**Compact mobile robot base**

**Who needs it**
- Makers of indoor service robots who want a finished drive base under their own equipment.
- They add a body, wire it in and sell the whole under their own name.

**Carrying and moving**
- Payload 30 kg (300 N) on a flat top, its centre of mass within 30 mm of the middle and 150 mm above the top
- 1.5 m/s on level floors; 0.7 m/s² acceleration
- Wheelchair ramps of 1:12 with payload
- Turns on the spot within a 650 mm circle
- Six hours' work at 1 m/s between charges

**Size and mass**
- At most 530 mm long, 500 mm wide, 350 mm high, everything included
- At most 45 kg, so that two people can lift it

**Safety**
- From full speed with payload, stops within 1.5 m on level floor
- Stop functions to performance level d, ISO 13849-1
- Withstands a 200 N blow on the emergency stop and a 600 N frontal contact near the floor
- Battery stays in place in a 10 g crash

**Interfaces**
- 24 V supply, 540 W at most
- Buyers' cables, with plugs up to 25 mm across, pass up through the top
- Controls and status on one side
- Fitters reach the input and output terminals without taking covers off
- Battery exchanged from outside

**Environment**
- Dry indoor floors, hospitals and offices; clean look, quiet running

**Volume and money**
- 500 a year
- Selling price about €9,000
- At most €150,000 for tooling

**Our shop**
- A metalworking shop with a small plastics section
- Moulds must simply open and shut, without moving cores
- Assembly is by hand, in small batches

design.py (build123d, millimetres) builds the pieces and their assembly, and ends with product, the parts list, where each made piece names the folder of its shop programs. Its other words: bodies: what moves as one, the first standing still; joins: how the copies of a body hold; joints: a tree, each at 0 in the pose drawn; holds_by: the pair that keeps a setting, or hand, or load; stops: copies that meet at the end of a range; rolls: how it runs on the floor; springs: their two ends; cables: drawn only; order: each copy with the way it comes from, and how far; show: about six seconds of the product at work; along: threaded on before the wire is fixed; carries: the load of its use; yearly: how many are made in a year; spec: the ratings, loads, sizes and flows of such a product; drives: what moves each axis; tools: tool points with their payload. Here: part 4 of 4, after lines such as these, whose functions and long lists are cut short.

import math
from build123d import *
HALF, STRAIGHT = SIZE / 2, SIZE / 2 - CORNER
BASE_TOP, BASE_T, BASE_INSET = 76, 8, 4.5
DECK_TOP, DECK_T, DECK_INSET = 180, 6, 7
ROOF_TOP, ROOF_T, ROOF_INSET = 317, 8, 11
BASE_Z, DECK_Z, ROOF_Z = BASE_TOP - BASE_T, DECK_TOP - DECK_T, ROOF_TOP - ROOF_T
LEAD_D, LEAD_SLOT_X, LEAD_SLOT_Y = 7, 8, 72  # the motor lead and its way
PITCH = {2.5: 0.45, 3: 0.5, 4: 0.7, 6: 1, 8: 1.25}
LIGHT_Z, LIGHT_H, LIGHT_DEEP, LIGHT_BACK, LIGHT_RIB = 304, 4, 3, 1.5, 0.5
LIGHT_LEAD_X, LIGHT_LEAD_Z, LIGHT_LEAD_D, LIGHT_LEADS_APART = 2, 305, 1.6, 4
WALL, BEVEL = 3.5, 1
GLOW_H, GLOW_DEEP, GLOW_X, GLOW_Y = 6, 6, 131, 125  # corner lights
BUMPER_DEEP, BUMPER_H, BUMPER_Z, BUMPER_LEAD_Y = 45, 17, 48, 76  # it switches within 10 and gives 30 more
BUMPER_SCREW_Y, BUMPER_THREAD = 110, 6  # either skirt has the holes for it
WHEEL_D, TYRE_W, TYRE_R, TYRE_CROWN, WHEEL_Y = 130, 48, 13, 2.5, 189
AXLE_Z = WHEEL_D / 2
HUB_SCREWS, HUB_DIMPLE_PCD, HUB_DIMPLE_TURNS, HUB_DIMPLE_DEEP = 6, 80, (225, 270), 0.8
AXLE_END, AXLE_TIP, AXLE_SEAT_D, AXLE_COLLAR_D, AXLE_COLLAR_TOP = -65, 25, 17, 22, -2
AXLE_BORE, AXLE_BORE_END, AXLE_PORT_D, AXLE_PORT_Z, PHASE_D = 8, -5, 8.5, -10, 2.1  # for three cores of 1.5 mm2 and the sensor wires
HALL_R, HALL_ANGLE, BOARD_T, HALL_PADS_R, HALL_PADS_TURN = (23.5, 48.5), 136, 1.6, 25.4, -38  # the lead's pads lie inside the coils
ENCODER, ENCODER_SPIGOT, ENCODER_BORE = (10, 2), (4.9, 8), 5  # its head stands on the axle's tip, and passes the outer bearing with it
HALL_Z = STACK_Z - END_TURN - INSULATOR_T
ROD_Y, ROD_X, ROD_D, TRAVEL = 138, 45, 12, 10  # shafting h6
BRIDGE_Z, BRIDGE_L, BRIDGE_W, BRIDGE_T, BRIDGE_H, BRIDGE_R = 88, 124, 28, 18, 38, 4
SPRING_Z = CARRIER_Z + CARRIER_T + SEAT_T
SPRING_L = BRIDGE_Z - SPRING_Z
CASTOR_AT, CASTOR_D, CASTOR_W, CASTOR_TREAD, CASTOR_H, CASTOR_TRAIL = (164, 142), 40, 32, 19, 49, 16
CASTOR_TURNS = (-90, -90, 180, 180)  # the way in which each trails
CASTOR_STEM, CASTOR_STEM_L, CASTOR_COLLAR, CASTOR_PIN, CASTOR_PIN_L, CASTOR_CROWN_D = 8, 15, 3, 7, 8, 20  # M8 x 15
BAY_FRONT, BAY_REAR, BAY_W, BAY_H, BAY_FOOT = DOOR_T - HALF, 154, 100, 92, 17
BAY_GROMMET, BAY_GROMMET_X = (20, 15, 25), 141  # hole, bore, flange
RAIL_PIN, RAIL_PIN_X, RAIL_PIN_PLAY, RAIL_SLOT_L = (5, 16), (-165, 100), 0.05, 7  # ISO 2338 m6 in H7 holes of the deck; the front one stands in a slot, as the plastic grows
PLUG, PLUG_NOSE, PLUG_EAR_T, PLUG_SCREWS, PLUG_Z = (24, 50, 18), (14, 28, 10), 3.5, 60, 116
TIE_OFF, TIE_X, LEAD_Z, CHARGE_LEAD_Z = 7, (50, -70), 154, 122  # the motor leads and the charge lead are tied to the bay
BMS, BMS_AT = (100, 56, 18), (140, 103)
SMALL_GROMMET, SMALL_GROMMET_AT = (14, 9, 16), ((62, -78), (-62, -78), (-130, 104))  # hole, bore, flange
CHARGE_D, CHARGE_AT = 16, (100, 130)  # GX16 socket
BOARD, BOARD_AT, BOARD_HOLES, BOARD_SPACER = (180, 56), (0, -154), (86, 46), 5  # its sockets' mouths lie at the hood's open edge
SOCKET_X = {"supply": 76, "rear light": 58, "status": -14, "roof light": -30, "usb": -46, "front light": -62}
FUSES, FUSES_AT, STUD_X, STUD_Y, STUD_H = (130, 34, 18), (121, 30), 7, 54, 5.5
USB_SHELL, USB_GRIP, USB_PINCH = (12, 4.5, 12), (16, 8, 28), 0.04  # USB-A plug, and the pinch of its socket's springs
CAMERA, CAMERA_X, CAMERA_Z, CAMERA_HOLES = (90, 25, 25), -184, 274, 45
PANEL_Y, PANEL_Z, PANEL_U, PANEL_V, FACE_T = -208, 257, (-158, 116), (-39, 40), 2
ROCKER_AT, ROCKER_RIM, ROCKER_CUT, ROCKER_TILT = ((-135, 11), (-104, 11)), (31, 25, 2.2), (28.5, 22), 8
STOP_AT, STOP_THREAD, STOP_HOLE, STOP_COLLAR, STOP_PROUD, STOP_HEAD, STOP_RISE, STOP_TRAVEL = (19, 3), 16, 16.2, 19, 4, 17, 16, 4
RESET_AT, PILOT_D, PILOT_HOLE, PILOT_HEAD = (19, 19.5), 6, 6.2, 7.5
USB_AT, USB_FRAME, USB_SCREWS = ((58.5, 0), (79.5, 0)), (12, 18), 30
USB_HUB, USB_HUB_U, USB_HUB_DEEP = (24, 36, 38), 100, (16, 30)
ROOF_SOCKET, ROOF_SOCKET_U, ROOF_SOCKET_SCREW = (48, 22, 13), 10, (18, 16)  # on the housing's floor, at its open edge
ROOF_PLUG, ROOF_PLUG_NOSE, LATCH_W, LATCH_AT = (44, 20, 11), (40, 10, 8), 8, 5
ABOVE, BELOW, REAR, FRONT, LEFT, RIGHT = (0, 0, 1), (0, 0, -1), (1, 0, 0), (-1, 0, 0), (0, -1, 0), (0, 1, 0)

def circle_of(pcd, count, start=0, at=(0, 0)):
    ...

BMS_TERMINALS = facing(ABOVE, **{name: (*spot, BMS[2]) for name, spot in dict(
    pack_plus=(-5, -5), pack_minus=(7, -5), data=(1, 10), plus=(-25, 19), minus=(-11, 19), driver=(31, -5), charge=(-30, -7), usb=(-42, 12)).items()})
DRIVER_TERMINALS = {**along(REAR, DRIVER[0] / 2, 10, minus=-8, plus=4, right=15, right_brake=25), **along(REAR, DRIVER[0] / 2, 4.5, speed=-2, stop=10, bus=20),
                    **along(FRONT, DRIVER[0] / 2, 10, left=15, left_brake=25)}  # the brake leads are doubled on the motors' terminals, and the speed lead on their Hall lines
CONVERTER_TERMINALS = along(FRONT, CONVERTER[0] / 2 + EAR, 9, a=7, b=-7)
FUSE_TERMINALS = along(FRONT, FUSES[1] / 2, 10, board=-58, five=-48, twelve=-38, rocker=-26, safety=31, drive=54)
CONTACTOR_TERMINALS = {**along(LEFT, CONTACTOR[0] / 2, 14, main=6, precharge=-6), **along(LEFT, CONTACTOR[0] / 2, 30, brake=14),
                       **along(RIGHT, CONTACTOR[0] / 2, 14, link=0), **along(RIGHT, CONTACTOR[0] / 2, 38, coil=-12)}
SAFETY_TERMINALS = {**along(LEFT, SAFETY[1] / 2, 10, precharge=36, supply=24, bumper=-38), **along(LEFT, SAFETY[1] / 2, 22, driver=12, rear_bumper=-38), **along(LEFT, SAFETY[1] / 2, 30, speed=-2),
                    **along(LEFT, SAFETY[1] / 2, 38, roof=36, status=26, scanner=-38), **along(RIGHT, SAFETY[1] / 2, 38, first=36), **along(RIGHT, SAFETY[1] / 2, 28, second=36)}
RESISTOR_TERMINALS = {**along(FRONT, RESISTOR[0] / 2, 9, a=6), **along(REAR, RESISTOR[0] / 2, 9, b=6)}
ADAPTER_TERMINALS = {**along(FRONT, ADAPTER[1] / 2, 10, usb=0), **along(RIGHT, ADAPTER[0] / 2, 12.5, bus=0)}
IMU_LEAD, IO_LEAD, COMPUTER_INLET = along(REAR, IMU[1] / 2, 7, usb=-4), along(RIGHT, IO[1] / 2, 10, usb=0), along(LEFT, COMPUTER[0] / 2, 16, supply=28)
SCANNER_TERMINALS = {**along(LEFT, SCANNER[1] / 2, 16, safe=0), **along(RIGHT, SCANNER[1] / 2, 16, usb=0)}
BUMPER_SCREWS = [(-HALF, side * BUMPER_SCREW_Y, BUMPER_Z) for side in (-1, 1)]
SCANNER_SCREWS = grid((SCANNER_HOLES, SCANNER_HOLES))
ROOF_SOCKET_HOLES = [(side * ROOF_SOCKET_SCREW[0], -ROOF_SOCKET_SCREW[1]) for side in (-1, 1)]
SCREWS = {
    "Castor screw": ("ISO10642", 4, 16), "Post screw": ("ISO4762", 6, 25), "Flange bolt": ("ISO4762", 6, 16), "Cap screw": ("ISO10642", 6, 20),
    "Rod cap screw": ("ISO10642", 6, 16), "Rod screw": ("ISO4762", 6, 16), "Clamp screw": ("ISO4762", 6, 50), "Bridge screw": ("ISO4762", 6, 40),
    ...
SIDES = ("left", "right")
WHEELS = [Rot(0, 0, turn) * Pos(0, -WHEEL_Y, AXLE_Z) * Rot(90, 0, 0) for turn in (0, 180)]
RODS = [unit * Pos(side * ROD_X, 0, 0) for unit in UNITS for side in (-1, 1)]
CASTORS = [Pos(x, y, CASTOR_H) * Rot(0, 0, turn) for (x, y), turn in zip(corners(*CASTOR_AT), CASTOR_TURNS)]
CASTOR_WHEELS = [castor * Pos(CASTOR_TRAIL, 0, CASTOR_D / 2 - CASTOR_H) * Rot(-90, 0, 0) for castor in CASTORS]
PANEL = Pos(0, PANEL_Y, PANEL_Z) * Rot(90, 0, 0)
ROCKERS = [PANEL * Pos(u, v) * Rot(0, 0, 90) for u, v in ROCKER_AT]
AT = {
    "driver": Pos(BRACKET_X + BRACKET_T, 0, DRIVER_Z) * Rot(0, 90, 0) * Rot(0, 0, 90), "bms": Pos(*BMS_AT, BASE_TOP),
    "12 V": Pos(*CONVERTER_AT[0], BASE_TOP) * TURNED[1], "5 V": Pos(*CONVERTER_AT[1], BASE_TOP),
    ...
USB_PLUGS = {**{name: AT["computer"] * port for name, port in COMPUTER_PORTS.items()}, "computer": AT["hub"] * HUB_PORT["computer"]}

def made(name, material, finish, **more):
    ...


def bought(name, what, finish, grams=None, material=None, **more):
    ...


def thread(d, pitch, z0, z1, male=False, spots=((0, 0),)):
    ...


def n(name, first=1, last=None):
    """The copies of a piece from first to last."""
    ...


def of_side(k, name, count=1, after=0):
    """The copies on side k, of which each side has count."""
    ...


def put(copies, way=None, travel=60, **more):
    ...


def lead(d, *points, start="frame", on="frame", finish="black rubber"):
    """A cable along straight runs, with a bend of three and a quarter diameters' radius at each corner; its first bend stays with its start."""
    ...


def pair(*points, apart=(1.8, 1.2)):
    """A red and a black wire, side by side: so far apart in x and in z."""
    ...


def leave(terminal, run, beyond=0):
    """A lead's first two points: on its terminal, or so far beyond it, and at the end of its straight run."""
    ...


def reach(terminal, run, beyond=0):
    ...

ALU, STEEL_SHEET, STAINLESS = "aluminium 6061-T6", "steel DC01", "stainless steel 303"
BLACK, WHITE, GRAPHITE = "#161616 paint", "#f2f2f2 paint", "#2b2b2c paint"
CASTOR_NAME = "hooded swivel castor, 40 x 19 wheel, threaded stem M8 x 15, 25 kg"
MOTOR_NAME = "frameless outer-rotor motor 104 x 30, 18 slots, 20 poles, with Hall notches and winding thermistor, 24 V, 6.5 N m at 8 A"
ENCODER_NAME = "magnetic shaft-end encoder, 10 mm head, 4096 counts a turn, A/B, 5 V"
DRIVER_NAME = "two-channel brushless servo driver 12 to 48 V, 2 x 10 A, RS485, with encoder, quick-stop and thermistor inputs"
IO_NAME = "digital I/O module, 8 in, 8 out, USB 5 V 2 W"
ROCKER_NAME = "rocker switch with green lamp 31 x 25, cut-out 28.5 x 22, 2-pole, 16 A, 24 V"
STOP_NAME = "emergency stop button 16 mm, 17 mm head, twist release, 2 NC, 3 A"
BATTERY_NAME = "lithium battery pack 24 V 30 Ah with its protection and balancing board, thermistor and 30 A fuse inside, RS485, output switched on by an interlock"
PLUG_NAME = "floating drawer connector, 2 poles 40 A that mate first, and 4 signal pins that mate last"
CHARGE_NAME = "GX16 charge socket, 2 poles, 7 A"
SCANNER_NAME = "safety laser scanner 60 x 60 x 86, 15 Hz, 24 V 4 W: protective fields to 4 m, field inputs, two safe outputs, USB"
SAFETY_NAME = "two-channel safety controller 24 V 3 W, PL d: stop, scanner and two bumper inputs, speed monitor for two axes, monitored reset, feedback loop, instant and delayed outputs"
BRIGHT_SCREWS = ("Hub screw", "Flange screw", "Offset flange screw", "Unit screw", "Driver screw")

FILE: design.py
def drive_unit_steps(k):
    """One hub motor, and the suspension unit round it. Only the outer rings are pressed; the axle slides into both bearings."""
    side, (out, inward) = SIDES[k], ((LEFT, RIGHT), (RIGHT, LEFT))[k]
    one, two = lambda name: of_side(k, name), lambda name, after=0: of_side(k, name, 2, after)
    return [
        {"group": f"{side} stator", "steps": [
            put(one("Axle")), put(one("Key"), ABOVE, 20), put(one("Lead bush"), BELOW, 20), put(one("Stator hub"), out, 45),
            put(one("Stator stack") + one("Stator winding"), inward, 90), put(of_side(k, "Hall switch", 3), inward, 20), put(one("Hall insulator"), inward, 60),
            put(one("Hall board"), inward, 60), put(one("Encoder"), out, 20), put(one("Shim ring"), out, 20)]},
        {"group": f"{side} hub cover", "steps": [put(one("Hub cover")), put(one("Encoder magnet"), inward, 20)]},
        {"group": f"{side} motor cover", "steps": [
            put(one("Motor cover")), put(one("Inner bearing cone") + one("Inner bearing race"), out, 20)]},
        {"group": f"{side} motor", "steps": [
            put(one("Rotor cup")), put(one("Outer bearing cone") + one("Outer bearing race"), inward), put(one("Magnet ring"), inward),
            put([f"@{side} stator"], inward), put([f"@{side} motor cover"], inward), put(of_side(k, "Motor screw", HUB_SCREWS), inward, 20),
            put(one("Shaft seal"), inward, 50), put(one("Lead sleeve"), inward, 20), put(one("Tyre"), out, 70), put([f"@{side} hub cover"], out, 20),
            put(of_side(k, "Hub screw", HUB_SCREWS), out, 20)]},
        {"group": f"{side} bridge", "steps": [
            put(one("Guide bridge")), put(two("Guide bush"), BELOW, 50), *[put([copy], way, 20) for copy, way in zip(two("Set screw"), ((FRONT, REAR), (REAR, FRONT))[k])],
            put(two("Droop pad"), ABOVE, 20)]},
        {"group": f"{side} drive unit", "steps": [
            put(one("Wheel carrier")), put([f"@{side} motor"], ABOVE, 90), put(one("Axle clamp"), ABOVE, 80),
            put(of_side(k, "Washer", 4, 8), BELOW, 40), put(of_side(k, "Clamp screw", 4), BELOW, 90),
            put(two("Guide rod"), ABOVE, 110), put(two("Rod screw"), BELOW, 30), put(two("Spring seat"), ABOVE, 110), put(two("Stop ring"), ABOVE, 110),
            put(two("Spring"), ABOVE, 110), put([f"@{side} bridge"], ABOVE, 90), put(two("Screw cap", 8), ABOVE, 20), put(two("Rod cap screw"), ABOVE, 30),
            put(two("Guard spacer"), ABOVE, 50), put(one("Suspension guard"), ABOVE, 130), put(two("Rib screw"), ABOVE, 50)]},
        put(two("Riser"), ABOVE, 110), put([f"@{side} drive unit"], ABOVE, 170), put(of_side(k, "Washer", 4), ABOVE, 110), put(of_side(k, "Bridge screw", 4), ABOVE, 110),
    ]


def post_steps(flange, post, bolt):
    """A post is bolted to its flange on the bench."""
    return [{"group": post.lower(), "steps": [put([flange]), put([post], ABOVE, 20), put([bolt], BELOW, 30)]}, put([f"@{post.lower()}"], ABOVE, 140)]


def skirt_steps(k, left, right, *more):
    """A skirt takes its cheeks and its corner light on the bench."""
    return [{"group": f"skirt {k + 1}", "steps": [
        put(of_side(k, "Skirt")), put([left], LEFT, 90), put(of_side(k, "Cheek screw", 2), LEFT, 20), put([right], RIGHT, 90), put(of_side(k, "Cheek screw", 2, 4), RIGHT, 20),
        put(of_side(k, "Corner light"), ABOVE, 20), *more]}, put([f"@skirt {k + 1}"], BELOW, 80)]


def motor_cables(k):
    """The lead from the axle to the driver, and the cores inside the motor."""
    s, carrier = (-1, 1)[k], f"{SIDES[k]} carrier"
    inside = lambda *points: [(WHEELS[k] * Pos(*p)).position for p in points]
    tied, pads = s * (BAY_W / 2 + TIE_OFF), circle_of(2 * HALL_PADS_R, 1, -90 - HALL_PADS_TURN)[0]
    core = lambda d, x, y, *end, finish: lead(d, *inside((x, y, AXLE_END), (x, y, AXLE_PORT_Z + y), *end), start=carrier, on=carrier, finish=finish)
    return [
        lead(LEAD_D, (0, s * (WHEEL_Y + AXLE_END), AXLE_Z), (0, s * 114, AXLE_Z), (0, tied, 90), (0, tied, LEAD_Z), (80, tied, LEAD_Z), (130, s * 72, 138),
             *reach(AT["driver"] * DRIVER_TERMINALS[SIDES[k]], 34), start=carrier),
        *[core(PHASE_D, j * PHASE_D, 0, (j * PHASE_D, -21, AXLE_PORT_Z), (j * PHASE_D, -25.5, -20.7), (j * PHASE_D, -31, -20.7), finish=f"{colour} plastic")
          for j, colour in ((-1, "green"), (0, "blue"), (1, "yellow"))],
        core(2.4, 0, 2.25, (0, -13.5, AXLE_PORT_Z + 2.25), (11, -20, -10), (*pads, HALL_Z), finish="red plastic"),  # five thin Hall wires and the thermistor's as one
        lead(1.5, *inside((2, 1.9, AXLE_END), (2, 1.9, -12), (0, 0, -3), (0, 0, AXLE_TIP - ENCODER_SPIGOT[1])), start=carrier, on=carrier),  # the encoder's four wires as one
    ]


SOCKET_Y, SOCKET_Z = BOARD_AT[1] + BOARD[1] / 2, DECK_TOP + BOARD_SPACER + BOARD_T + 3  # the control board's row of sockets
RED, DARK = "red plastic", "black plastic"


def from_board(name, y):
    return (SOCKET_X[name], SOCKET_Y, SOCKET_Z), (SOCKET_X[name], y, SOCKET_Z)


def to_roof(u, run):
    """The last two points of a lead that ends in the roof plug."""
    return reach(AT["roof"] * Pos(u, ROOF_PLUG[1], ROOF_SOCKET[2] / 2) * Rot(-90, 0, 0), run)


def from_roof(u, deep, z):
    """The first two points of a lead that rises from the roof socket."""
    x, y, floor = AT["roof"].position
    return (x + u, y - deep, floor + ROOF_SOCKET[2]), (x + u, y - deep, z)


def wiring():
    at = lambda unit, terminals: {name: AT[unit] * place for name, place in terminals.items()}
    bms, driver, fuse, safety = at("bms", BMS_TERMINALS), at("driver", DRIVER_TERMINALS), at("fuses", FUSE_TERMINALS), at("safety", SAFETY_TERMINALS)
    first, second, resistor = at("first", CONTACTOR_TERMINALS), at("second", CONTACTOR_TERMINALS), at("resistor", RESISTOR_TERMINALS)
    five, twelve, adapter, scanner = at("5 V", CONVERTER_TERMINALS), at("12 V", CONVERTER_TERMINALS), at("adapter", ADAPTER_TERMINALS), at("scanner", SCANNER_TERMINALS)
    usb = lambda name, run: leave(USB_PLUGS[name], run, USB_GRIP[2])
    pack = lambda dx, dz: ((BAY_GROMMET_X + dx, PLUG[1] / 2, PLUG_Z + dz), (BAY_GROMMET_X + dx, 60, PLUG_Z + dz))
    lug_z, tied = DECK_TOP + FUSES[2] + STUD_H, BAY_W / 2 + TIE_OFF
    return [
        # Main feed
        lead(5, *pack(-2.7, -2), *reach(bms["pack_plus"], 20), finish=RED), lead(5, *pack(2.7, -2), *reach(bms["pack_minus"], 20), finish=DARK),
        lead(4, pack(0, 3)[0], *reach(bms["data"], 25)),
        *[lead(5, *leave(bms[name], lug_z - BASE_TOP - BMS[2]), (FUSES_AT[0] + side * STUD_X, FUSES_AT[1] + STUD_Y + 2.5, lug_z), finish=colour)
          for name, side, colour in (("plus", -1, RED), ("minus", 1, DARK))],
        lead(4, (WALL - HALF + 12, *CHARGE_AT), (-175, *CHARGE_AT), (-110, tied, CHARGE_LEAD_Z), (-45, tied, CHARGE_LEAD_Z), (-15, 68, CHARGE_LEAD_Z), (60, 68, 116), *reach(bms["charge"], 16)),
        # Drive rail, and the leads that short the motors
        lead(4, *leave(fuse["drive"], 17), *reach(second["main"], 20), finish=RED), lead(4, *leave(second["link"], 15), *reach(first["link"], 15), finish=RED),
        lead(4, *leave(first["main"], 30), (20, 96, 127), *reach(driver["plus"], 58), finish=RED), lead(4, *leave(driver["minus"], 60), reach(bms["driver"], 0)[0], finish=DARK),
        lead(6, *leave(driver["right_brake"], 52), (28, 90, 148), *reach(first["brake"], 36)),
        lead(6, *leave(driver["left_brake"], 45), (74, -83, 148), *reach(second["brake"], 209)),
        # Stop circuit
        lead(3, *leave(fuse["safety"], 8), (85, 61, 187), (-8, 61, 187), (-12, 76, 197.5), (-16, 92, 197.5), *reach(safety["supply"], 18)),
        lead(5, *leave(safety["roof"], 18), (-9, 85, 218), (-9, -32.5, 218), *to_roof(-4, 30)),
        lead(2.5, (-HALF, BUMPER_LEAD_Y, 58.5), (-165, BUMPER_LEAD_Y, 58.5), (*SMALL_GROMMET_AT[2], 58.5), (*SMALL_GROMMET_AT[2], 190), *reach(safety["bumper"], 9.5)),
        lead(2.5, (HALF, -BUMPER_LEAD_Y, 58.5), (165, -BUMPER_LEAD_Y, 58.5), (115, 0, BASE_Z - TIE_OFF), (-70, 0, BASE_Z - TIE_OFF), (-128.9, 101.3, 58.5), (-128.9, 101.3, 202),
             *reach(safety["rear_bumper"], 9.5)),
        lead(5, *leave(scanner["safe"], 66), *reach(safety["scanner"], 21.5)),
        lead(4, *leave(safety["speed"], 16), (22, 88, 210), (22, 88, 140), (120, 116, 146), *reach(driver["speed"], 72)),
        lead(2.5, *leave(safety["driver"], 21), (14, 91, 202), (14, 91, 133), *reach(driver["stop"], 53)),
        lead(2.5, *leave(safety["first"], 9), *reach(first["coil"], 17.5)), lead(2.5, *leave(safety["second"], 12), (23, 204.5, 208), *reach(second["coil"], 20.5)),
        lead(2, *leave(safety["precharge"], 15.5), reach(resistor["a"], 0)[0], finish=RED), lead(2, *leave(resistor["b"], 9), *reach(first["precharge"], 8), finish=RED),
        lead(2.5, *leave(safety["status"], 10), (-32, 92, 225), (-14, 82, 225), (-14, -65, 225), *from_board("status", -105)[::-1]),
        # Control rail
        lead(5, *leave(fuse["rocker"], 52), (20, -60, 226.5), *to_roof(5, 20)),
        lead(3, *leave(fuse["board"], 12), (92, -100, SOCKET_Z), *from_board("supply", -114)[::-1]),
        lead(4, *leave(fuse["five"], 20), (84, -60, 194), (65, -76.5, 196), (65, -76.5, 140), (62, -95, 110), *reach(five["a"], 16)),
        lead(4, *leave(fuse["twelve"], 42), (30, -66, 190), (-52, -60, 190), (-73, -75, 194), (-73, -88, 178), (-73, -88, 130), *reach(twelve["b"], 18)),
        lead(4, *leave(twelve["a"], 26), (-64, -92, 140), (-64, -92, 203), *reach(AT["computer"] * COMPUTER_INLET["supply"], 14)),
        lead(4, *leave(five["b"], 22), (63, -91, 150), (63, -91, 226.5), *to_roof(15, 16)),
        # Data
        lead(3, *usb("scanner", 11), (19, -55, 210), (-110, -55, 210), *reach(scanner["usb"], 25)),
        lead(3, *usb("board", 17), (25, -70, 212), (-32, -74, 214), *from_board("usb", -105)[::-1]),
        lead(3, *usb("hub", 22), (30, -30, 240), *usb("computer", 25)[::-1]),
        lead(3, *usb("imu", 20), *reach(AT["imu"] * IMU_LEAD["usb"], 13)),
        lead(3, *usb("adapter", 14), *reach(adapter["usb"], 14)),
        lead(3, *leave(adapter["bus"], 22), (27, 82, 196), (27, 82, 143), *reach(driver["bus"], 44)),
        lead(3, *usb("io", 32), (70, 62, 202), (100, 107, 202), (108, 107, 189), (142, 107, 189), (152, 120, 190), *reach(AT["io"] * IO_LEAD["usb"], 18)),
        lead(3, *usb("bms", 12), (19, 82, 206), (19, 82, 121), *reach(bms["usb"], 27)),
        # Lights
        *pair(*from_board("roof light", -112), (-30, -92, 226.5), *to_roof(-14, 14)),
        *[wire for s, name in ((1, "rear light"), (-1, "front light"))
          for wire in pair(*from_board(name, -112), (s * 52, -100, 187), (s * 58, -80, 187), (s * 62, -78, 90), (s * 62, -78, 60), (s * 116, -108, 60), (s * 134, -172, 60), (s * 134, GLOW_DEEP - HALF, 60))],
        # On the roof: power rocker, drive rocker, stop button, reset button, status display, roof light, and the hub with its camera, display and sockets
        lead(5, *from_roof(-18, 14, 268), (-129.5, -162, 268), (-129.5, -182, 268)),
        lead(2.5, *from_roof(-11, 18, 246), (-20, -170, 246), (-98.5, -170, 268), (-98.5, -182, 268)),
        lead(3.5, *from_roof(9, 14, 260), (19, -178, 260)),
        *pair(*from_roof(2, 14, 276.5), (19, -165, 276.5), (19, -188, 276.5)),
        *pair(*from_roof(-4, 18, 241), (9, -165, 237.5), (9, -198, 237.5)),
        *pair(*from_roof(-8, 8, 302), (LIGHT_LEAD_X, -160, 302), *[(LIGHT_LEAD_X, y, LIGHT_LEAD_Z) for y in (-184, LIGHT_DEEP - HALF)], apart=(LIGHT_LEADS_APART, 0)),
        lead(4, *from_roof(18, 14, 264), (105, -141, 264), (105, -165, 264)),
        lead(3, (88, -178, 290), (60, -178, 290), (30, -120, 292), (-125, 38, 292), (-160, 38, CAMERA_Z), (CAMERA_X, 38, CAMERA_Z)),
        lead(2.5, (88, -170, 284), (-45, -176, 284), (-45, -176, 255.5), (-45, -192.4, 255.5)),
        lead(2.5, (88, -171, 278), (58.5, -171, 278), (58.5, -171, PANEL_Z), (58.5, -182, PANEL_Z)),
        lead(2.5, (95, -165, 270), (95, -153, 270), (79.5, -153, PANEL_Z), (79.5, -182, PANEL_Z)),
    ]


product = {
    "name": "Compact indoor mobile robot base",
    "yearly": 500,
    "pieces": {
        **made("Base deck", "mild steel S235", GRAPHITE), **made("Middle deck", ALU, BLACK), **made("Roof plate", ALU, "#5c5c5e paint"),
        **made("Lower post", STAINLESS, "polished stainless steel"), **made("Upper post", STAINLESS, "polished stainless steel"),
        **made("Offset post", STAINLESS, "polished stainless steel"), **made("Offset flange", STAINLESS, "polished stainless steel"), **made("Post arm", "mild steel S235", BLACK),
        **made("Post foot", STAINLESS, "polished stainless steel"), **made("Post flange", STAINLESS, "polished stainless steel"),
        **made("Screw cap", ALU, "#38383a paint"), **made("Castor boss", ALU, BLACK),
        **made("Roof rim", "ABS", "#161616 plastic"), **made("Skirt", "ABS", "#161616 plastic"),
        **made("Rear cover", "ABS", WHITE, inside=BLACK), **made("Front cover", "ABS", WHITE, inside=BLACK),
        **made("Side panel", "ABS", WHITE, inside=BLACK), **made("Side bracket", STEEL_SHEET, BLACK), **made("Battery door", ALU, WHITE),
        **made("Arch cheek A", STEEL_SHEET, BLACK), **made("Arch cheek B", STEEL_SHEET, BLACK),
        **made("Guide bridge", ALU, "aluminium"), **made("Riser", ALU, "aluminium"), **made("Wheel carrier", ALU, BLACK),
        **made("Guide rod", "hardened shaft steel", "blackened steel"), **made("Axle clamp", "structural steel S355", "zinc steel"),
        **made("Spring", "stainless steel 304", "stainless steel"), **made("Spring seat", "acetal (POM)", "grey plastic"), **made("Stop ring", "rubber", "black rubber"),
        **made("Droop pad", "rubber", "black rubber"), **made("Guard spacer", ALU, "aluminium"), **made("Suspension guard", "aluminium 5052-H32", BLACK), **made("Hall insulator", "PET", "white plastic"),
        **made("Axle", "alloy steel 42CrMo4", "blackened steel"), **made("Stator hub", ALU, "aluminium"), **made("Rotor cup", ALU, "black anodised aluminium"),
        **made("Motor cover", ALU, "black anodised aluminium"), **made("Hub cover", ALU, "#77777a paint"), **made("Tyre", "rubber NR", "black rubber"),
        **made("Hall board", "FR4", "green"), **made("Control board", "FR4", "green"),
        **made("Battery bay", STEEL_SHEET, GRAPHITE), **made("Driver bracket", STEEL_SHEET, "#4a4a4c paint"),
        **made("Battery pad", "foam", "black foam"), **made("Battery rail", "ABS", "black plastic"),
        **made("Board hood", "ABS V0", "#2b2b2c plastic"), **made("Scanner plate", "aluminium 5052-H32", BLACK), **made("Camera bracket", "aluminium 5052-H32", BLACK),
        **made("Hanger block", ALU, BLACK), **made("Panel housing", STEEL_SHEET, GRAPHITE), **made("Panel face", ALU, "#363638 paint"), **made("Bezel", "acrylic", "dark grey clear"),

        **bought("Stator stack", MOTOR_NAME, "steel", 590, "laminated silicon steel"), **bought("Stator winding", MOTOR_NAME, "copper", 300, "copper"),
        **bought("Magnet ring", MOTOR_NAME, "nickel", 335, "steel ring with neodymium magnets"),
        **bought("Encoder", ENCODER_NAME, "black plastic", 0.6), **bought("Encoder magnet", "neodymium magnet 6 x 2.5, magnetised across", "nickel", 0.5, "neodymium"),
        **bought("Outer bearing cone", "BEARING 6001", "steel"), **bought("Outer bearing race", "BEARING 6001", "steel"),
        **bought("Inner bearing cone", "BEARING 6003", "steel"), **bought("Inner bearing race", "BEARING 6003", "steel"),
        **bought("Shim ring", "shim ring 12 x 18 x 1, steel, DIN 988", "steel", 1.11, "steel strip, cold rolled"),
        **bought("Hall switch", "latching Hall switch SS41, TO-92S, 5 V", "black plastic", 0.15),
        **bought("Shaft seal", "rotary shaft seal 17 x 30 x 7, type A, nbr", "black rubber", 7.4, "rubber"),
        **bought("Key", "round-ended key 5 x 5 x 12 to DIN 6885", "steel", 2, "steel C45"),
        **bought("Lead bush", "nylon cable bush 8.4 x 7 x 6", "white plastic", 0.1, "pa6"),
        **bought("Lead sleeve", "rubber strain relief sleeve for a 7 mm cable in an 8 mm hole", "black rubber", 0.3, "rubber"),
        **bought("Guide bush", "linear ball bush 12 x 21 x 57, long, 657 N", "ground steel", 80, "bearing steel"),
        **bought("Set screw", "set screw with nylon tip M6 x 6, socket 3", "blackened steel", 0.6, "steel, 45H", threads=thread(6, PITCH[6], 1.6, 6, True)),
        **bought("Castor stem", CASTOR_NAME, "zinc steel", 15, "zinc steel", threads=thread(CASTOR_STEM, PITCH[8], 0, CASTOR_STEM_L, True)),
        **bought("Castor hood", CASTOR_NAME, "black plastic", 24, "pa6"),
        **bought("Castor wheel", CASTOR_NAME, "#303032 plastic", 26, "pa6"),
        **bought("Battery", BATTERY_NAME, "blue plastic", 5600),
        **bought("Battery plug", PLUG_NAME, "black plastic", 32), **bought("Plug contact", PLUG_NAME, "brass", 3.8, "brass"), **bought("Signal contact", PLUG_NAME, "brass", 0.5, "brass"),
        **bought("Tie mount", "self-adhesive cable tie mount 19 x 19, with its tie", "black plastic", 1.5, "pa66"),
        **bought("Management board", "power management board 24 V 30 A: shunt, blocked charge port, RS485 to the pack, USB", BLACK, 220, "aluminium"),
        **bought("Motor driver", DRIVER_NAME, "#707072 paint", 260, "aluminium"), **bought("Driver lamp", DRIVER_NAME, "#4a8a55 plastic", 0.2, "pc"),
        **bought("Converter 12 V", "DC-DC converter 24 V to 12 V, 100 W", GRAPHITE, 280, "aluminium"),
        **bought("Converter 5 V", "DC-DC converter 24 V to 5 V, 25 W", GRAPHITE, 260, "aluminium"),
        **bought("Safety controller", SAFETY_NAME, GRAPHITE, 280),
        **bought("Contactor", "contactor 24 V coil 3 W, 32 A, 2 NO and 2 NC poles, with mirror contact", "black plastic", 250),
        **bought("Precharge resistor", "aluminium-housed resistor 22 ohm 25 W", BLACK, 14, "aluminium"),
        **bought("USB plug", "USB-A plug, moulded on its lead", "black plastic", 6),
        **bought("Roof socket", "keyed socket, 20 poles, 13 A", "black plastic", 14, "pa66", threads=thread(3, PITCH[3], 0, 6, spots=ROOF_SOCKET_HOLES)),
        **bought("Roof plug", "keyed plug with latch, 20 poles, 13 A", "black plastic", 14, "pa66"),
        **bought("Fuse block", "fuse block with return bar, 32 V: 30 A main fuse and 6 ways in two banks", "#242426 plastic", 160),
        **bought("IO case", IO_NAME, "#3e3e40 paint", 380, "steel"), **bought("IO terminals", IO_NAME, "#3f7a45 plastic", 20), **bought("IO lamp", IO_NAME, "#30e040 plastic", 0.1),
        **bought("Computer", "fanless computer 12 V 25 W", BLACK, 1100, "aluminium"),
        **bought("Inertial unit", "nine-axis inertial unit, USB 5 V", "black plastic", 35),
        **bought("Serial adapter", "USB to RS485 adapter, 5 V", "black plastic", 30),
        **bought("Scanner", SCANNER_NAME, "black plastic", 250, threads=thread(3, PITCH[3], 0, 7, spots=SCANNER_SCREWS)),
        **bought("Camera", "colour and depth camera, USB 5 V 2 W", "dark grey paint", 75, "aluminium", threads=thread(3, PITCH[3], 0, 6, spots=[(side * CAMERA_HOLES / 2, 0) for side in (-1, 1)])),
        **bought("Bumper", "four-wire foam safety bumper, 45 deep, shaped on an aluminium rail", BLACK, 260, "aluminium",
                 threads=[{"male": False, "d": 3, "pitch": PITCH[3], "from": [x, y, z], "to": [x - BUMPER_THREAD, y, z]} for x, y, z in BUMPER_SCREWS]),
        **bought("Roof light", "LED neon strip 4 x 3 in a ribbed opal silicone jacket, cyan, constant current, 24 V 8 W", "#40e0ff plastic", 24, "silicone"),
        **bought("Corner light", "LED neon strip 6 x 6 in an opal PVC jacket, cyan, constant current, 24 V 1 W", "#20d0f5 plastic", 7, "PVC"),
        **bought("Charge socket", CHARGE_NAME, "nickel", 12, threads=thread(CHARGE_D, 1, 0, 11.5, True)),
        **bought("Charge socket nut", CHARGE_NAME, "nickel", 1.4, threads=thread(CHARGE_D, 1, 0, 2)),
        **bought("Rocker housing", ROCKER_NAME, "#202022 plastic", 11, "pa66"), **bought("Rocker", ROCKER_NAME, "#303032 plastic", 4, "pc"),
        **bought("Rocker lamp", ROCKER_NAME, "#30e040 plastic", 0.1, "pc"),
        **bought("Stop body", STOP_NAME, "#4a4a28 plastic", 9, "pa6", threads=thread(STOP_THREAD, 1, -9, 0, True)),
        **bought("Stop head", STOP_NAME, "#f03038 plastic", 3, "pa6"), **bought("Stop nut", STOP_NAME, "grey plastic", 1.5, "pa6", threads=thread(STOP_THREAD, 1, 0, 4)),
        **bought("Reset button", "miniature push button M6, momentary, 24 V 0.5 A", "#303032 plastic", 2, threads=thread(PILOT_D, 0.75, -9, 0, True)),
        **bought("Status display", "status display 34 x 15 with a text field and a lamp field, self-adhesive face, 24 V 0.5 W", "#101412 plastic", 4),
        **bought("Display", "colour display module 2.8 inch, USB 5 V 1 W", "#101412 plastic", 35),
        **bought("USB socket", "panel USB-A socket with lead", "nickel", 10, threads=thread(2.5, PITCH[2.5], 0, -5, spots=[(0, side * USB_SCREWS / 2) for side in (-1, 1)])),
        **bought("USB hub", "four-port USB hub 5 V", GRAPHITE, 60, "aluminium", threads=thread(3, PITCH[3], 0, -7, spots=[(0, deep - sum(USB_HUB_DEEP) / 2) for deep in USB_HUB_DEEP])),
        **bought("Grommet", "rubber grommet 30 x 24, for a 6 mm plate", "black rubber", 4, "rubber"),
        **bought("Small grommet", "rubber grommet 14 x 9, for an 8 mm plate", "black rubber", 1, "rubber"),
        **bought("Bay grommet", "rubber grommet 20 x 15, for a 2 mm plate", "black rubber", 1.5, "rubber"),
        **bought("Board spacer", "aluminium round spacer M3 x 5, plain, outside 6", "aluminium", 0.3, "aluminium"),
        **bought("Pilot nut", "ISO4035 M6x0.75", "nickel"), **bought("Washer", "ISO7089 M6", "blackened steel"),
        **bought("Corner nut", "CLINCH M3", "zinc steel"), **bought("Face nut", "CLINCH M2.5", "zinc steel"),
        **bought("Door nut", "CLINCH M4", "zinc steel"), **bought("Lip nut", "CLINCH M3", "zinc steel"),
        **bought("Rail pin", f"ISO2338 {RAIL_PIN[0]}x{RAIL_PIN[1]}", "steel"), **bought("Lug nut", "ISO4032 M4", "zinc steel"), **bought("Standoff", "STANDOFF M3x6", "zinc steel"),
        **{name: {"bought": f"{standard} {'' if standard == 'TAPPING' else 'M'}{d}x{length}", "finish": "stainless steel" if name in BRIGHT_SCREWS else "blackened steel"}
           for name, (standard, d, length) in SCREWS.items()},
    },
    "bodies": {
        "frame": ["Base deck-1"],
        **{f"{side} carrier": [*[c for name in ("Wheel carrier", "Axle clamp", "Axle", "Key", "Lead bush", "Lead sleeve", "Stator hub", "Stator stack", "Stator winding", "Hall insulator",
                                                "Hall board", "Encoder", "Shim ring", "Outer bearing cone", "Inner bearing cone") for c in of_side(k, name)],
                               *[c for name in ("Guide rod", "Rod screw", "Rod cap screw", "Spring seat", "Stop ring") for c in of_side(k, name, 2)],
                               *of_side(k, "Hall switch", 3), *of_side(k, "Screw cap", 2, 8), *of_side(k, "Washer", 4, 8), *of_side(k, "Clamp screw", 4)] for k, side in enumerate(SIDES)},
        **{f"{side} wheel": [*[c for name in ("Rotor cup", "Magnet ring", "Outer bearing race", "Inner bearing race", "Motor cover", "Shaft seal", "Tyre", "Hub cover",
                                              "Encoder magnet") for c in of_side(k, name)],
                             *of_side(k, "Motor screw", HUB_SCREWS), *of_side(k, "Hub screw", HUB_SCREWS)] for k, side in enumerate(SIDES)},
        **{f"castor {k}": n("Castor hood", k) for k in range(1, 5)},
        **{f"castor wheel {k}": n("Castor wheel", k) for k in range(1, 5)},
        "power rocker": ["Rocker-1", "Rocker lamp-1"], "drive rocker": ["Rocker-2", "Rocker lamp-2"], "stop button": ["Stop head-1"],
    },

    "joins": [
        *[[f"{a}-{k}", f"{b}-{k}", how] for k in (1, 2) for a, b, how in (
            ("Stator hub", "Axle", "press"), ("Lead bush", "Axle", "glue"), ("Lead sleeve", "Axle", "press"),
            ("Stator stack", "Stator hub", "glue"), ("Hall insulator", "Stator winding", "glue"), ("Hall board", "Hall insulator", "glue"),
            ("Magnet ring", "Rotor cup", "glue"), ("Tyre", "Rotor cup", "glue"), ("Encoder", "Axle", "glue"), ("Encoder magnet", "Hub cover", "glue"),
            ("Outer bearing race", "Rotor cup", "press"), ("Inner bearing race", "Motor cover", "press"), ("Shaft seal", "Motor cover", "press"))],
        *[[switch, f"{piece}-{k + 1}", how] for k in (0, 1) for switch in of_side(k, "Hall switch", 3) for piece, how in (("Stator stack", "glue"), ("Hall board", "solder"))],
        *[[pad, f"Guide bridge-{k + 1}", "glue"] for k in (0, 1) for pad in of_side(k, "Droop pad", 2)],
        *[[f"Stop ring-{k}", f"Guide rod-{k}", "press"] for k in range(1, 5)],
        *[[pin, "Base deck-1", "press"] for pin in n("Rail pin", 1, 4)],
        *[[standoff, "Panel housing-1", "press"] for standoff in n("Standoff", 1, 4)],
        *[[clinched, "Panel housing-1", "press"] for clinched in n("Corner nut", 1, 2) + n("Face nut", 1, 5)],
        *[[clinched, "Battery bay-1", "press"] for clinched in n("Door nut", 1, 4) + n("Lip nut", 1, 2)],
        *[[housing, "Panel face-1", "snap"] for housing in n("Rocker housing", 1, 2)], ["Roof plug-1", "Roof socket-1", "snap"],
        *[[plug, "Computer-1", "press"] for plug in n("USB plug", 1, 7)], ["USB plug-8", "USB hub-1", "press"],  # the sockets' springs grip them
        # These are self-adhesive
        ["Bezel-1", "Panel housing-1", "glue"], ["Status display-1", "Bezel-1", "glue"], *[[f"Corner light-{k}", f"Skirt-{k}", "glue"] for k in (1, 2)],
        *[[piece, "Battery bay-1", "glue"] for piece in n("Battery pad", 1, 2) + n("Tie mount", 1, 3)],
        *[[pad, "Battery door-1", "glue"] for pad in n("Battery pad", 3, 4)],
        *[[mount, "Base deck-1", "glue"] for mount in n("Tie mount", 4, 5)],
    ],
    "joints": [  # a wheel drops below the castors only over a dip, or when the robot is lifted
        *[{"name": f"{side} suspension", "type": "slide", "on": "frame", "moves": f"{side} carrier", "at": [0, s * ROD_Y, BRIDGE_Z], "axis": [0, 0, 1], "range": [-TRAVEL, TRAVEL]}
          for s, side in zip((-1, 1), SIDES)],
        *[{"name": f"{side} wheel", "type": "hinge", "on": f"{side} carrier", "moves": f"{side} wheel", "at": [0, s * WHEEL_Y, AXLE_Z], "axis": [0, 1, 0]} for s, side in zip((-1, 1), SIDES)],
        *[{"name": f"swivel {k}", "type": "hinge", "on": "frame", "moves": f"castor {k}", "at": list(place.position), "axis": [0, 0, 1]} for k, place in enumerate(CASTORS, 1)],
        *[{"name": f"castor wheel {k}", "type": "hinge", "on": f"castor {k}", "moves": f"castor wheel {k}", "at": list(place.position), "axis": [round(v) for v in Plane(place).z_dir]}
          for k, place in enumerate(CASTOR_WHEELS, 1)],
        *[{"name": name, "type": "hinge", "on": "frame", "moves": name, "at": list((place * Pos(0, 0, ROCKER_RIM[2] / 2)).position), "axis": [1, 0, 0], "range": [0, 2 * ROCKER_TILT],
           "holds_by": [f"Rocker housing-{k}", f"Rocker-{k}"]} for k, (name, place) in enumerate(zip(("power rocker", "drive rocker"), ROCKERS), 1)],
        {"name": "stop button", "type": "slide", "on": "frame", "moves": "stop button", "at": list((PANEL * Pos(*STOP_AT, STOP_RISE)).position), "axis": [0, 1, 0], "range": [0, STOP_TRAVEL],
         "holds_by": ["Stop body-1", "Stop head-1"]},
    ],
    "stops": [
        *[{"joint": f"{side} suspension", "at": TRAVEL, "between": [f"Stop ring-{2 * k + 1}", f"Guide bush-{2 * k + 1}"]} for k, side in enumerate(SIDES)],
        *[{"joint": f"{side} suspension", "at": -TRAVEL, "between": [f"Screw cap-{2 * k + 9}", f"Droop pad-{2 * k + 1}"]} for k, side in enumerate(SIDES)],
    ],
    "springs": [{"copy": f"Spring-{k + 1}", "from": [f"{SIDES[k // 2]} carrier", list((rod * Pos(0, 0, SPRING_Z)).position)], "to": ["frame", list((rod * Pos(0, 0, SPRING_Z + SPRING_L)).position)]}
                for k, rod in enumerate(RODS)],
    # Direct drive at 0.8 N m per A, 250 rpm. Rated is what the closed motor bears without end: 6.5 N m at 8 A, which is 15.4 kPa in an air gap of 94.5 x 30, and 45 W in the copper.
    # Peak is 8 N m at the driver's 10 A, until the winding's thermistor reads 130 C. Full acceleration under payload asks 2.3 N m, cruising 0.7.
    # Each encoder counts 4096 a turn, 0.1 mm of travel; the Hall switches start the motor and feed the speed monitor. These hub motors have no holding brake
    "drives": [{"joint": f"{side} wheel", "by": [f"Stator stack-{k}", f"Magnet ring-{k}"], "rated": 6.5, "peak": 8, "speed": 1500, "brake": False} for k, side in enumerate(SIDES, 1)],
    "rolls": {"along": [-1, 0, 0], "wheels": [[f"{side} wheel", f"Tyre-{k}"] for k, side in enumerate(SIDES, 1)]},
    "tools": [{"on": "Roof plate-1", "at": [0, 0, ROOF_TOP], "payload_kg": 30}],
    "carries": [{"on": ["Roof plate-1"], "newtons": 300}],
    # 24 V, 30 A, on single cores of 6 mm2: battery, management board, main fuse. The charge socket, 7 A, has a blocked port on the management board.
    # The pack guards and balances its own cells, in the robot and out of it; no tap leaves it. Its poles are dead until the management board bridges the interlock pins, which mate last.
    # 24 V drive rail, 25 A fuse, on 4 mm2: two contactors in series, motor driver; from it 10 A on 1.5 mm2 to each hub motor, whose lead also carries the 5 V lines of the encoder and the Hall switches, and the thermistor's.
    # 24 V control rail, 10 A fuse, on 1.5 mm2: power rocker, then the second bank of fuses: 7.5 A and 3 A for the converters, 2 A each for the control board and for the safety controller with the scanner.
    # 12 V, 8 A: computer. Its USB ports read scanner, inertial unit, I/O module, management board, the control board's USB to UART bridge, USB hub and the RS485 adapter to the driver.
    # 5 V, 5 A: USB hub, which serves the camera, the display and both panel sockets.
    # Stop circuit: the stop button's two contacts are two channels of the safety controller; the scanner's two safe outputs, the two four-wire bumpers and the drive rocker are inputs of their own.
    # The controller counts both wheels' Hall lines, and by their speed chooses the scanner's protective field: 0.6 m up to 0.7 m/s, 2.2 m up to 1.7 m/s. The computer has no part in this.
    # Under payload, with 0.2 s of delay and 120 N of grip, those stops take 0.3 m and 1.2 m, and down a 1:12 ramp 0.41 m and 1.95 m. The field is off only under 0.15 m/s, for docking, where the stop takes 17 of the bumper's 30 mm, and 23 down a 1:12 ramp.
    # A wheel that runs backward faster than 0.15 m/s, or forward faster than 1.7 m/s, trips the stop too.
    # Any of them opens the driver's quick-stop input, so that it brakes under power; both contactors fall 1 s later, or at once if the wheels don't slow. Either one alone cuts the drive rail.
    # A fallen contactor shorts the phases of one motor with its two NC poles, also when the robot is off or a fuse blows: about 230 N per m/s in all, up to the tyres' grip.
    # The reset button acts when it is let go, and only if both mirror contacts are closed; the driver is then charged through the resistor for 0.5 s before the contactors pull in.
    # The control board only switches the three light strips and reads the controller's status contact. All leads to the roof pass the roof plug, but for the hub's USB plug.
    # A black rubber cable holds all cores of its circuit, the return too; ferrules, lugs and the plugs at the control board are left out
    "cables": [*motor_cables(0), *motor_cables(1), *wiring()],
    # Castor stems, and all screws of the posts, the suspension and the hub motors, go in with medium threadlocker.
    "order": [
        put(["Base deck-1"]), put(n("Rail pin", 1, 4), ABOVE, 20), put(n("Small grommet", 1, 3), ABOVE, 20), put(n("Tie mount", 4, 5), BELOW, 20),
        put(n("Castor boss", 1, 4), BELOW, 30), put(n("Castor screw", 1, 12), ABOVE, 30),
        put(n("Post foot", 1, 4), ABOVE, 20), put(n("Lower post", 1, 4), ABOVE, 20), put(n("Post screw", 1, 4), BELOW, 80),
        *drive_unit_steps(0), *drive_unit_steps(1),
        {"group": "bay", "steps": [
            put(["Battery bay-1"]), put(n("Door nut", 1, 4), REAR, 20), put(n("Lip nut", 1, 2), RIGHT, 20), put(["Bay grommet-1"], RIGHT, 20), put(n("Battery pad", 1, 2), BELOW, 100),
            put(["Tie mount-1"], LEFT, 30), put(n("Tie mount", 2, 3), RIGHT, 30)]},
        put(n("Battery rail", 1, 2), ABOVE, 110), put(n("Rail screw", 1, 6), ABOVE, 110), put(["@bay"], ABOVE, 110), put(n("Bay screw", 1, 8), ABOVE, 110),
        {"group": "bracket", "steps": [
            put(["Driver bracket-1"]), put(["Battery plug-1", *n("Plug contact", 1, 2), *n("Signal contact", 1, 4)], FRONT, 20), put(n("Plug screw", 1, 2), FRONT, 50),
            put(["Motor driver-1", *n("Driver lamp", 1, 2)], ABOVE, 90), put(["Driver screw-1", *n("Driver screw", 3, 4)], REAR), put(["Driver screw-2"], path=[[15, 0, 0], [0, -40, 0]])]},
        put(["@bracket"], REAR, 100), put(n("Bay screw", 9, 10), ABOVE, 110), put(n("Lip screw", 1, 2), LEFT, 30),
        put(["Converter 12 V-1", "Converter 5 V-1", "Management board-1"], ABOVE, 110), put(n("Unit screw", 1, 12), ABOVE, 110),
        put(n("Side bracket", 1, 2), ABOVE, 110), put(n("Unit screw", 51, 54), ABOVE, 110),
        put(["Middle deck-1"], ABOVE, 20), put(n("Screw cap", 1, 4), ABOVE, 20), put(n("Cap screw", 1, 4), ABOVE, 30), put(n("Grommet", 1, 5), ABOVE, 20),
        *[step for k in range(1, 4) for step in post_steps(f"Post flange-{k}", f"Upper post-{k}", f"Flange bolt-{k}")], *post_steps("Offset flange-1", "Offset post-1", "Post screw-5"),
        put(n("Flange screw", 1, 12) + n("Offset flange screw", 1, 4), ABOVE, 140), put(["Post arm-1"], ABOVE, 20), put(["Arm screw-1"], ABOVE, 30),
        put(n("Board spacer", 1, 6), ABOVE, 140), put(["Control board-1"], ABOVE, 140), put(n("Board screw", 1, 6), ABOVE, 140),
        put(["Board hood-1"], ABOVE, 140), put(n("Hood screw", 1, 4), BELOW, 30),
        put(["IO case-1", "IO terminals-1", "IO lamp-1"], ABOVE, 140), put(["Fuse block-1", "Computer-1", "Inertial unit-1", "Serial adapter-1"], ABOVE, 140),
        put(["Safety controller-1", "Contactor-1", "Contactor-2", "Precharge resistor-1"], ABOVE, 140), put(n("Unit screw", 13, 46), ABOVE, 140), put(n("USB plug", 1, 7), REAR, 20),
        {"group": "scanner", "steps": [put(["Scanner plate-1"]), put(["Scanner-1"], FRONT, 70), put(n("Scanner screw", 1, 4), ABOVE, 20)]},
        put(["@scanner"], ABOVE, 140), put(n("Unit screw", 47, 50), ABOVE, 140), put(n("Side bracket", 3, 4), ABOVE, 140), put(n("Unit screw", 55, 58), ABOVE, 140),
        {"group": "rear cover", "steps": [put(["Rear cover-1"]), put(n("Lug nut", 1, 2), FRONT, 20)]},
        {"group": "front cover", "steps": [put(["Front cover-1"]), put(n("Lug nut", 3, 4), REAR, 20), put(["Charge socket-1"], REAR, 30), put(["Charge socket nut-1"], FRONT, 20)]},
        put(["@rear cover"], REAR, 230), put(["@front cover"], FRONT, 230),
        put(n("Lug screw", 1, 4), ABOVE, 140),
        *skirt_steps(0, "Arch cheek B-1", "Arch cheek A-1", put(["Bumper-2"], REAR, 60), put(n("Bumper screw", 3, 4), FRONT, 110)),
        *skirt_steps(1, "Arch cheek A-2", "Arch cheek B-2", put(["Bumper-1"], FRONT, 60), put(n("Bumper screw", 1, 2), REAR, 110)),
        put(n("Cover screw", 1, 12), BELOW, 80),
        *[put(n("Castor stem", k) + n("Castor hood", k) + n("Castor wheel", k), BELOW, 70) for k in range(1, 5)],
        {"group": "panel face", "steps": [
            put(["Panel face-1"]), *[put([f"Rocker housing-{k}", f"Rocker-{k}", f"Rocker lamp-{k}"], LEFT, 40) for k in (1, 2)],
            put(n("USB socket", 1, 2), RIGHT, 30), put(n("Face screw", 6, 9), LEFT, 20)]},
        {"group": "panel housing", "steps": [
            put(["Panel housing-1"]), put(n("Corner nut", 1, 2) + n("Face nut", 1, 5), RIGHT, 80), put(n("Standoff", 1, 4), LEFT, 20), put(["Bezel-1"], LEFT, 20),
            put(["Status display-1", "Display-1"], RIGHT, 80), put(n("Display screw", 1, 4), RIGHT, 80), put(["Stop body-1", "Stop head-1"], LEFT, 40), put(["Stop nut-1"], RIGHT, 80),
            put(["Reset button-1"], LEFT, 30), put(["Pilot nut-1"], RIGHT, 80), put(["USB hub-1"], RIGHT, 80), put(n("Socket screw", 1, 2), ABOVE, 20),
            put(["Roof socket-1"], RIGHT, 40), put(n("Socket screw", 3, 4), BELOW, 20)]},
        {"group": "camera", "steps": [put(["Camera bracket-1"]), put(["Camera-1"], FRONT, 20), put(n("Camera screw", 1, 2), REAR, 40)]},
        {"group": "roof", "steps": [
            put(["Roof plate-1"]), put(["Roof rim-1"], BELOW, 30), put(n("Rim screw", 1, 12), BELOW, 30), put(["Roof light-1"], in_place="wound"),
            put(["@camera"], BELOW), put(n("Camera screw", 3, 4), BELOW, 70),
            put(n("Hanger block", 1, 3), BELOW, 30), put(["@panel housing"], BELOW), put(n("Hanger screw", 1, 3), BELOW, 110),
            put(["@panel face"], LEFT, 50), put(n("Corner screw", 1, 2) + n("Face screw", 1, 5), LEFT, 20)]},
        put(["@roof"], ABOVE, 110), put(n("Screw cap", 5, 8), ABOVE, 20), put(n("Cap screw", 5, 8), ABOVE, 30),
        put(["Roof plug-1"], path=[[0, 15, 0], [0, 0, 30], [0, 350, 0]]), put(["USB plug-8"], path=[[0, 60, 0], [-30, 0, 0], [0, 340, 0]]), put(["Side panel-1"], RIGHT, 30), put(n("Side screw", 1, 4), RIGHT, 20),
        put(["Battery-1"], FRONT, 410), {"group": "door", "steps": [put(["Battery door-1"]), put(n("Battery pad", 3, 4), REAR, 20)]},
        put(["@door"], FRONT, 30), put(n("Door screw", 1, 4), FRONT, 20),
    ],
    "show": [
        {"light": True, "seconds": 0.5},
        {"move": {f"swivel {k}": -turn for k, turn in enumerate(CASTOR_TURNS, 1)}, "seconds": 0.5},
        {"move": {"roll": 600, **{f"castor wheel {k}": -math.degrees(600 / (CASTOR_D / 2)) for k in range(1, 5)}}, "seconds": 2},
        {"move": {"left suspension": TRAVEL}, "seconds": 0.4},
        {"move": {"left suspension": 0, "right suspension": TRAVEL}, "seconds": 0.4},
        {"move": {"right suspension": 0, **{f"swivel {k}": math.copysign(180, turn) - turn for k, turn in enumerate(CASTOR_TURNS, 1)}}, "seconds": 0.6},
        {"move": {"roll": 0, **{f"castor wheel {k}": -math.degrees(1200 / (CASTOR_D / 2)) for k in range(1, 5)}}, "seconds": 2},
        {"move": {"stop button": STOP_TRAVEL}, "seconds": 0.3},
    ],
    "spec": {"grams": 40000, "size": [None, None, ROOF_TOP], "volts": 24, "watts": 540,
             "loads": [{"on": "Stop body-1", "newtons": 200, "way": [0, 1, 0]}, {"on": "Bumper-1", "newtons": 600, "way": [1, 0, 0]},
                       {"on": "Battery door-1", "newtons": 550, "way": [-1, 0, 0]}]},  # the pack at 10 g
}
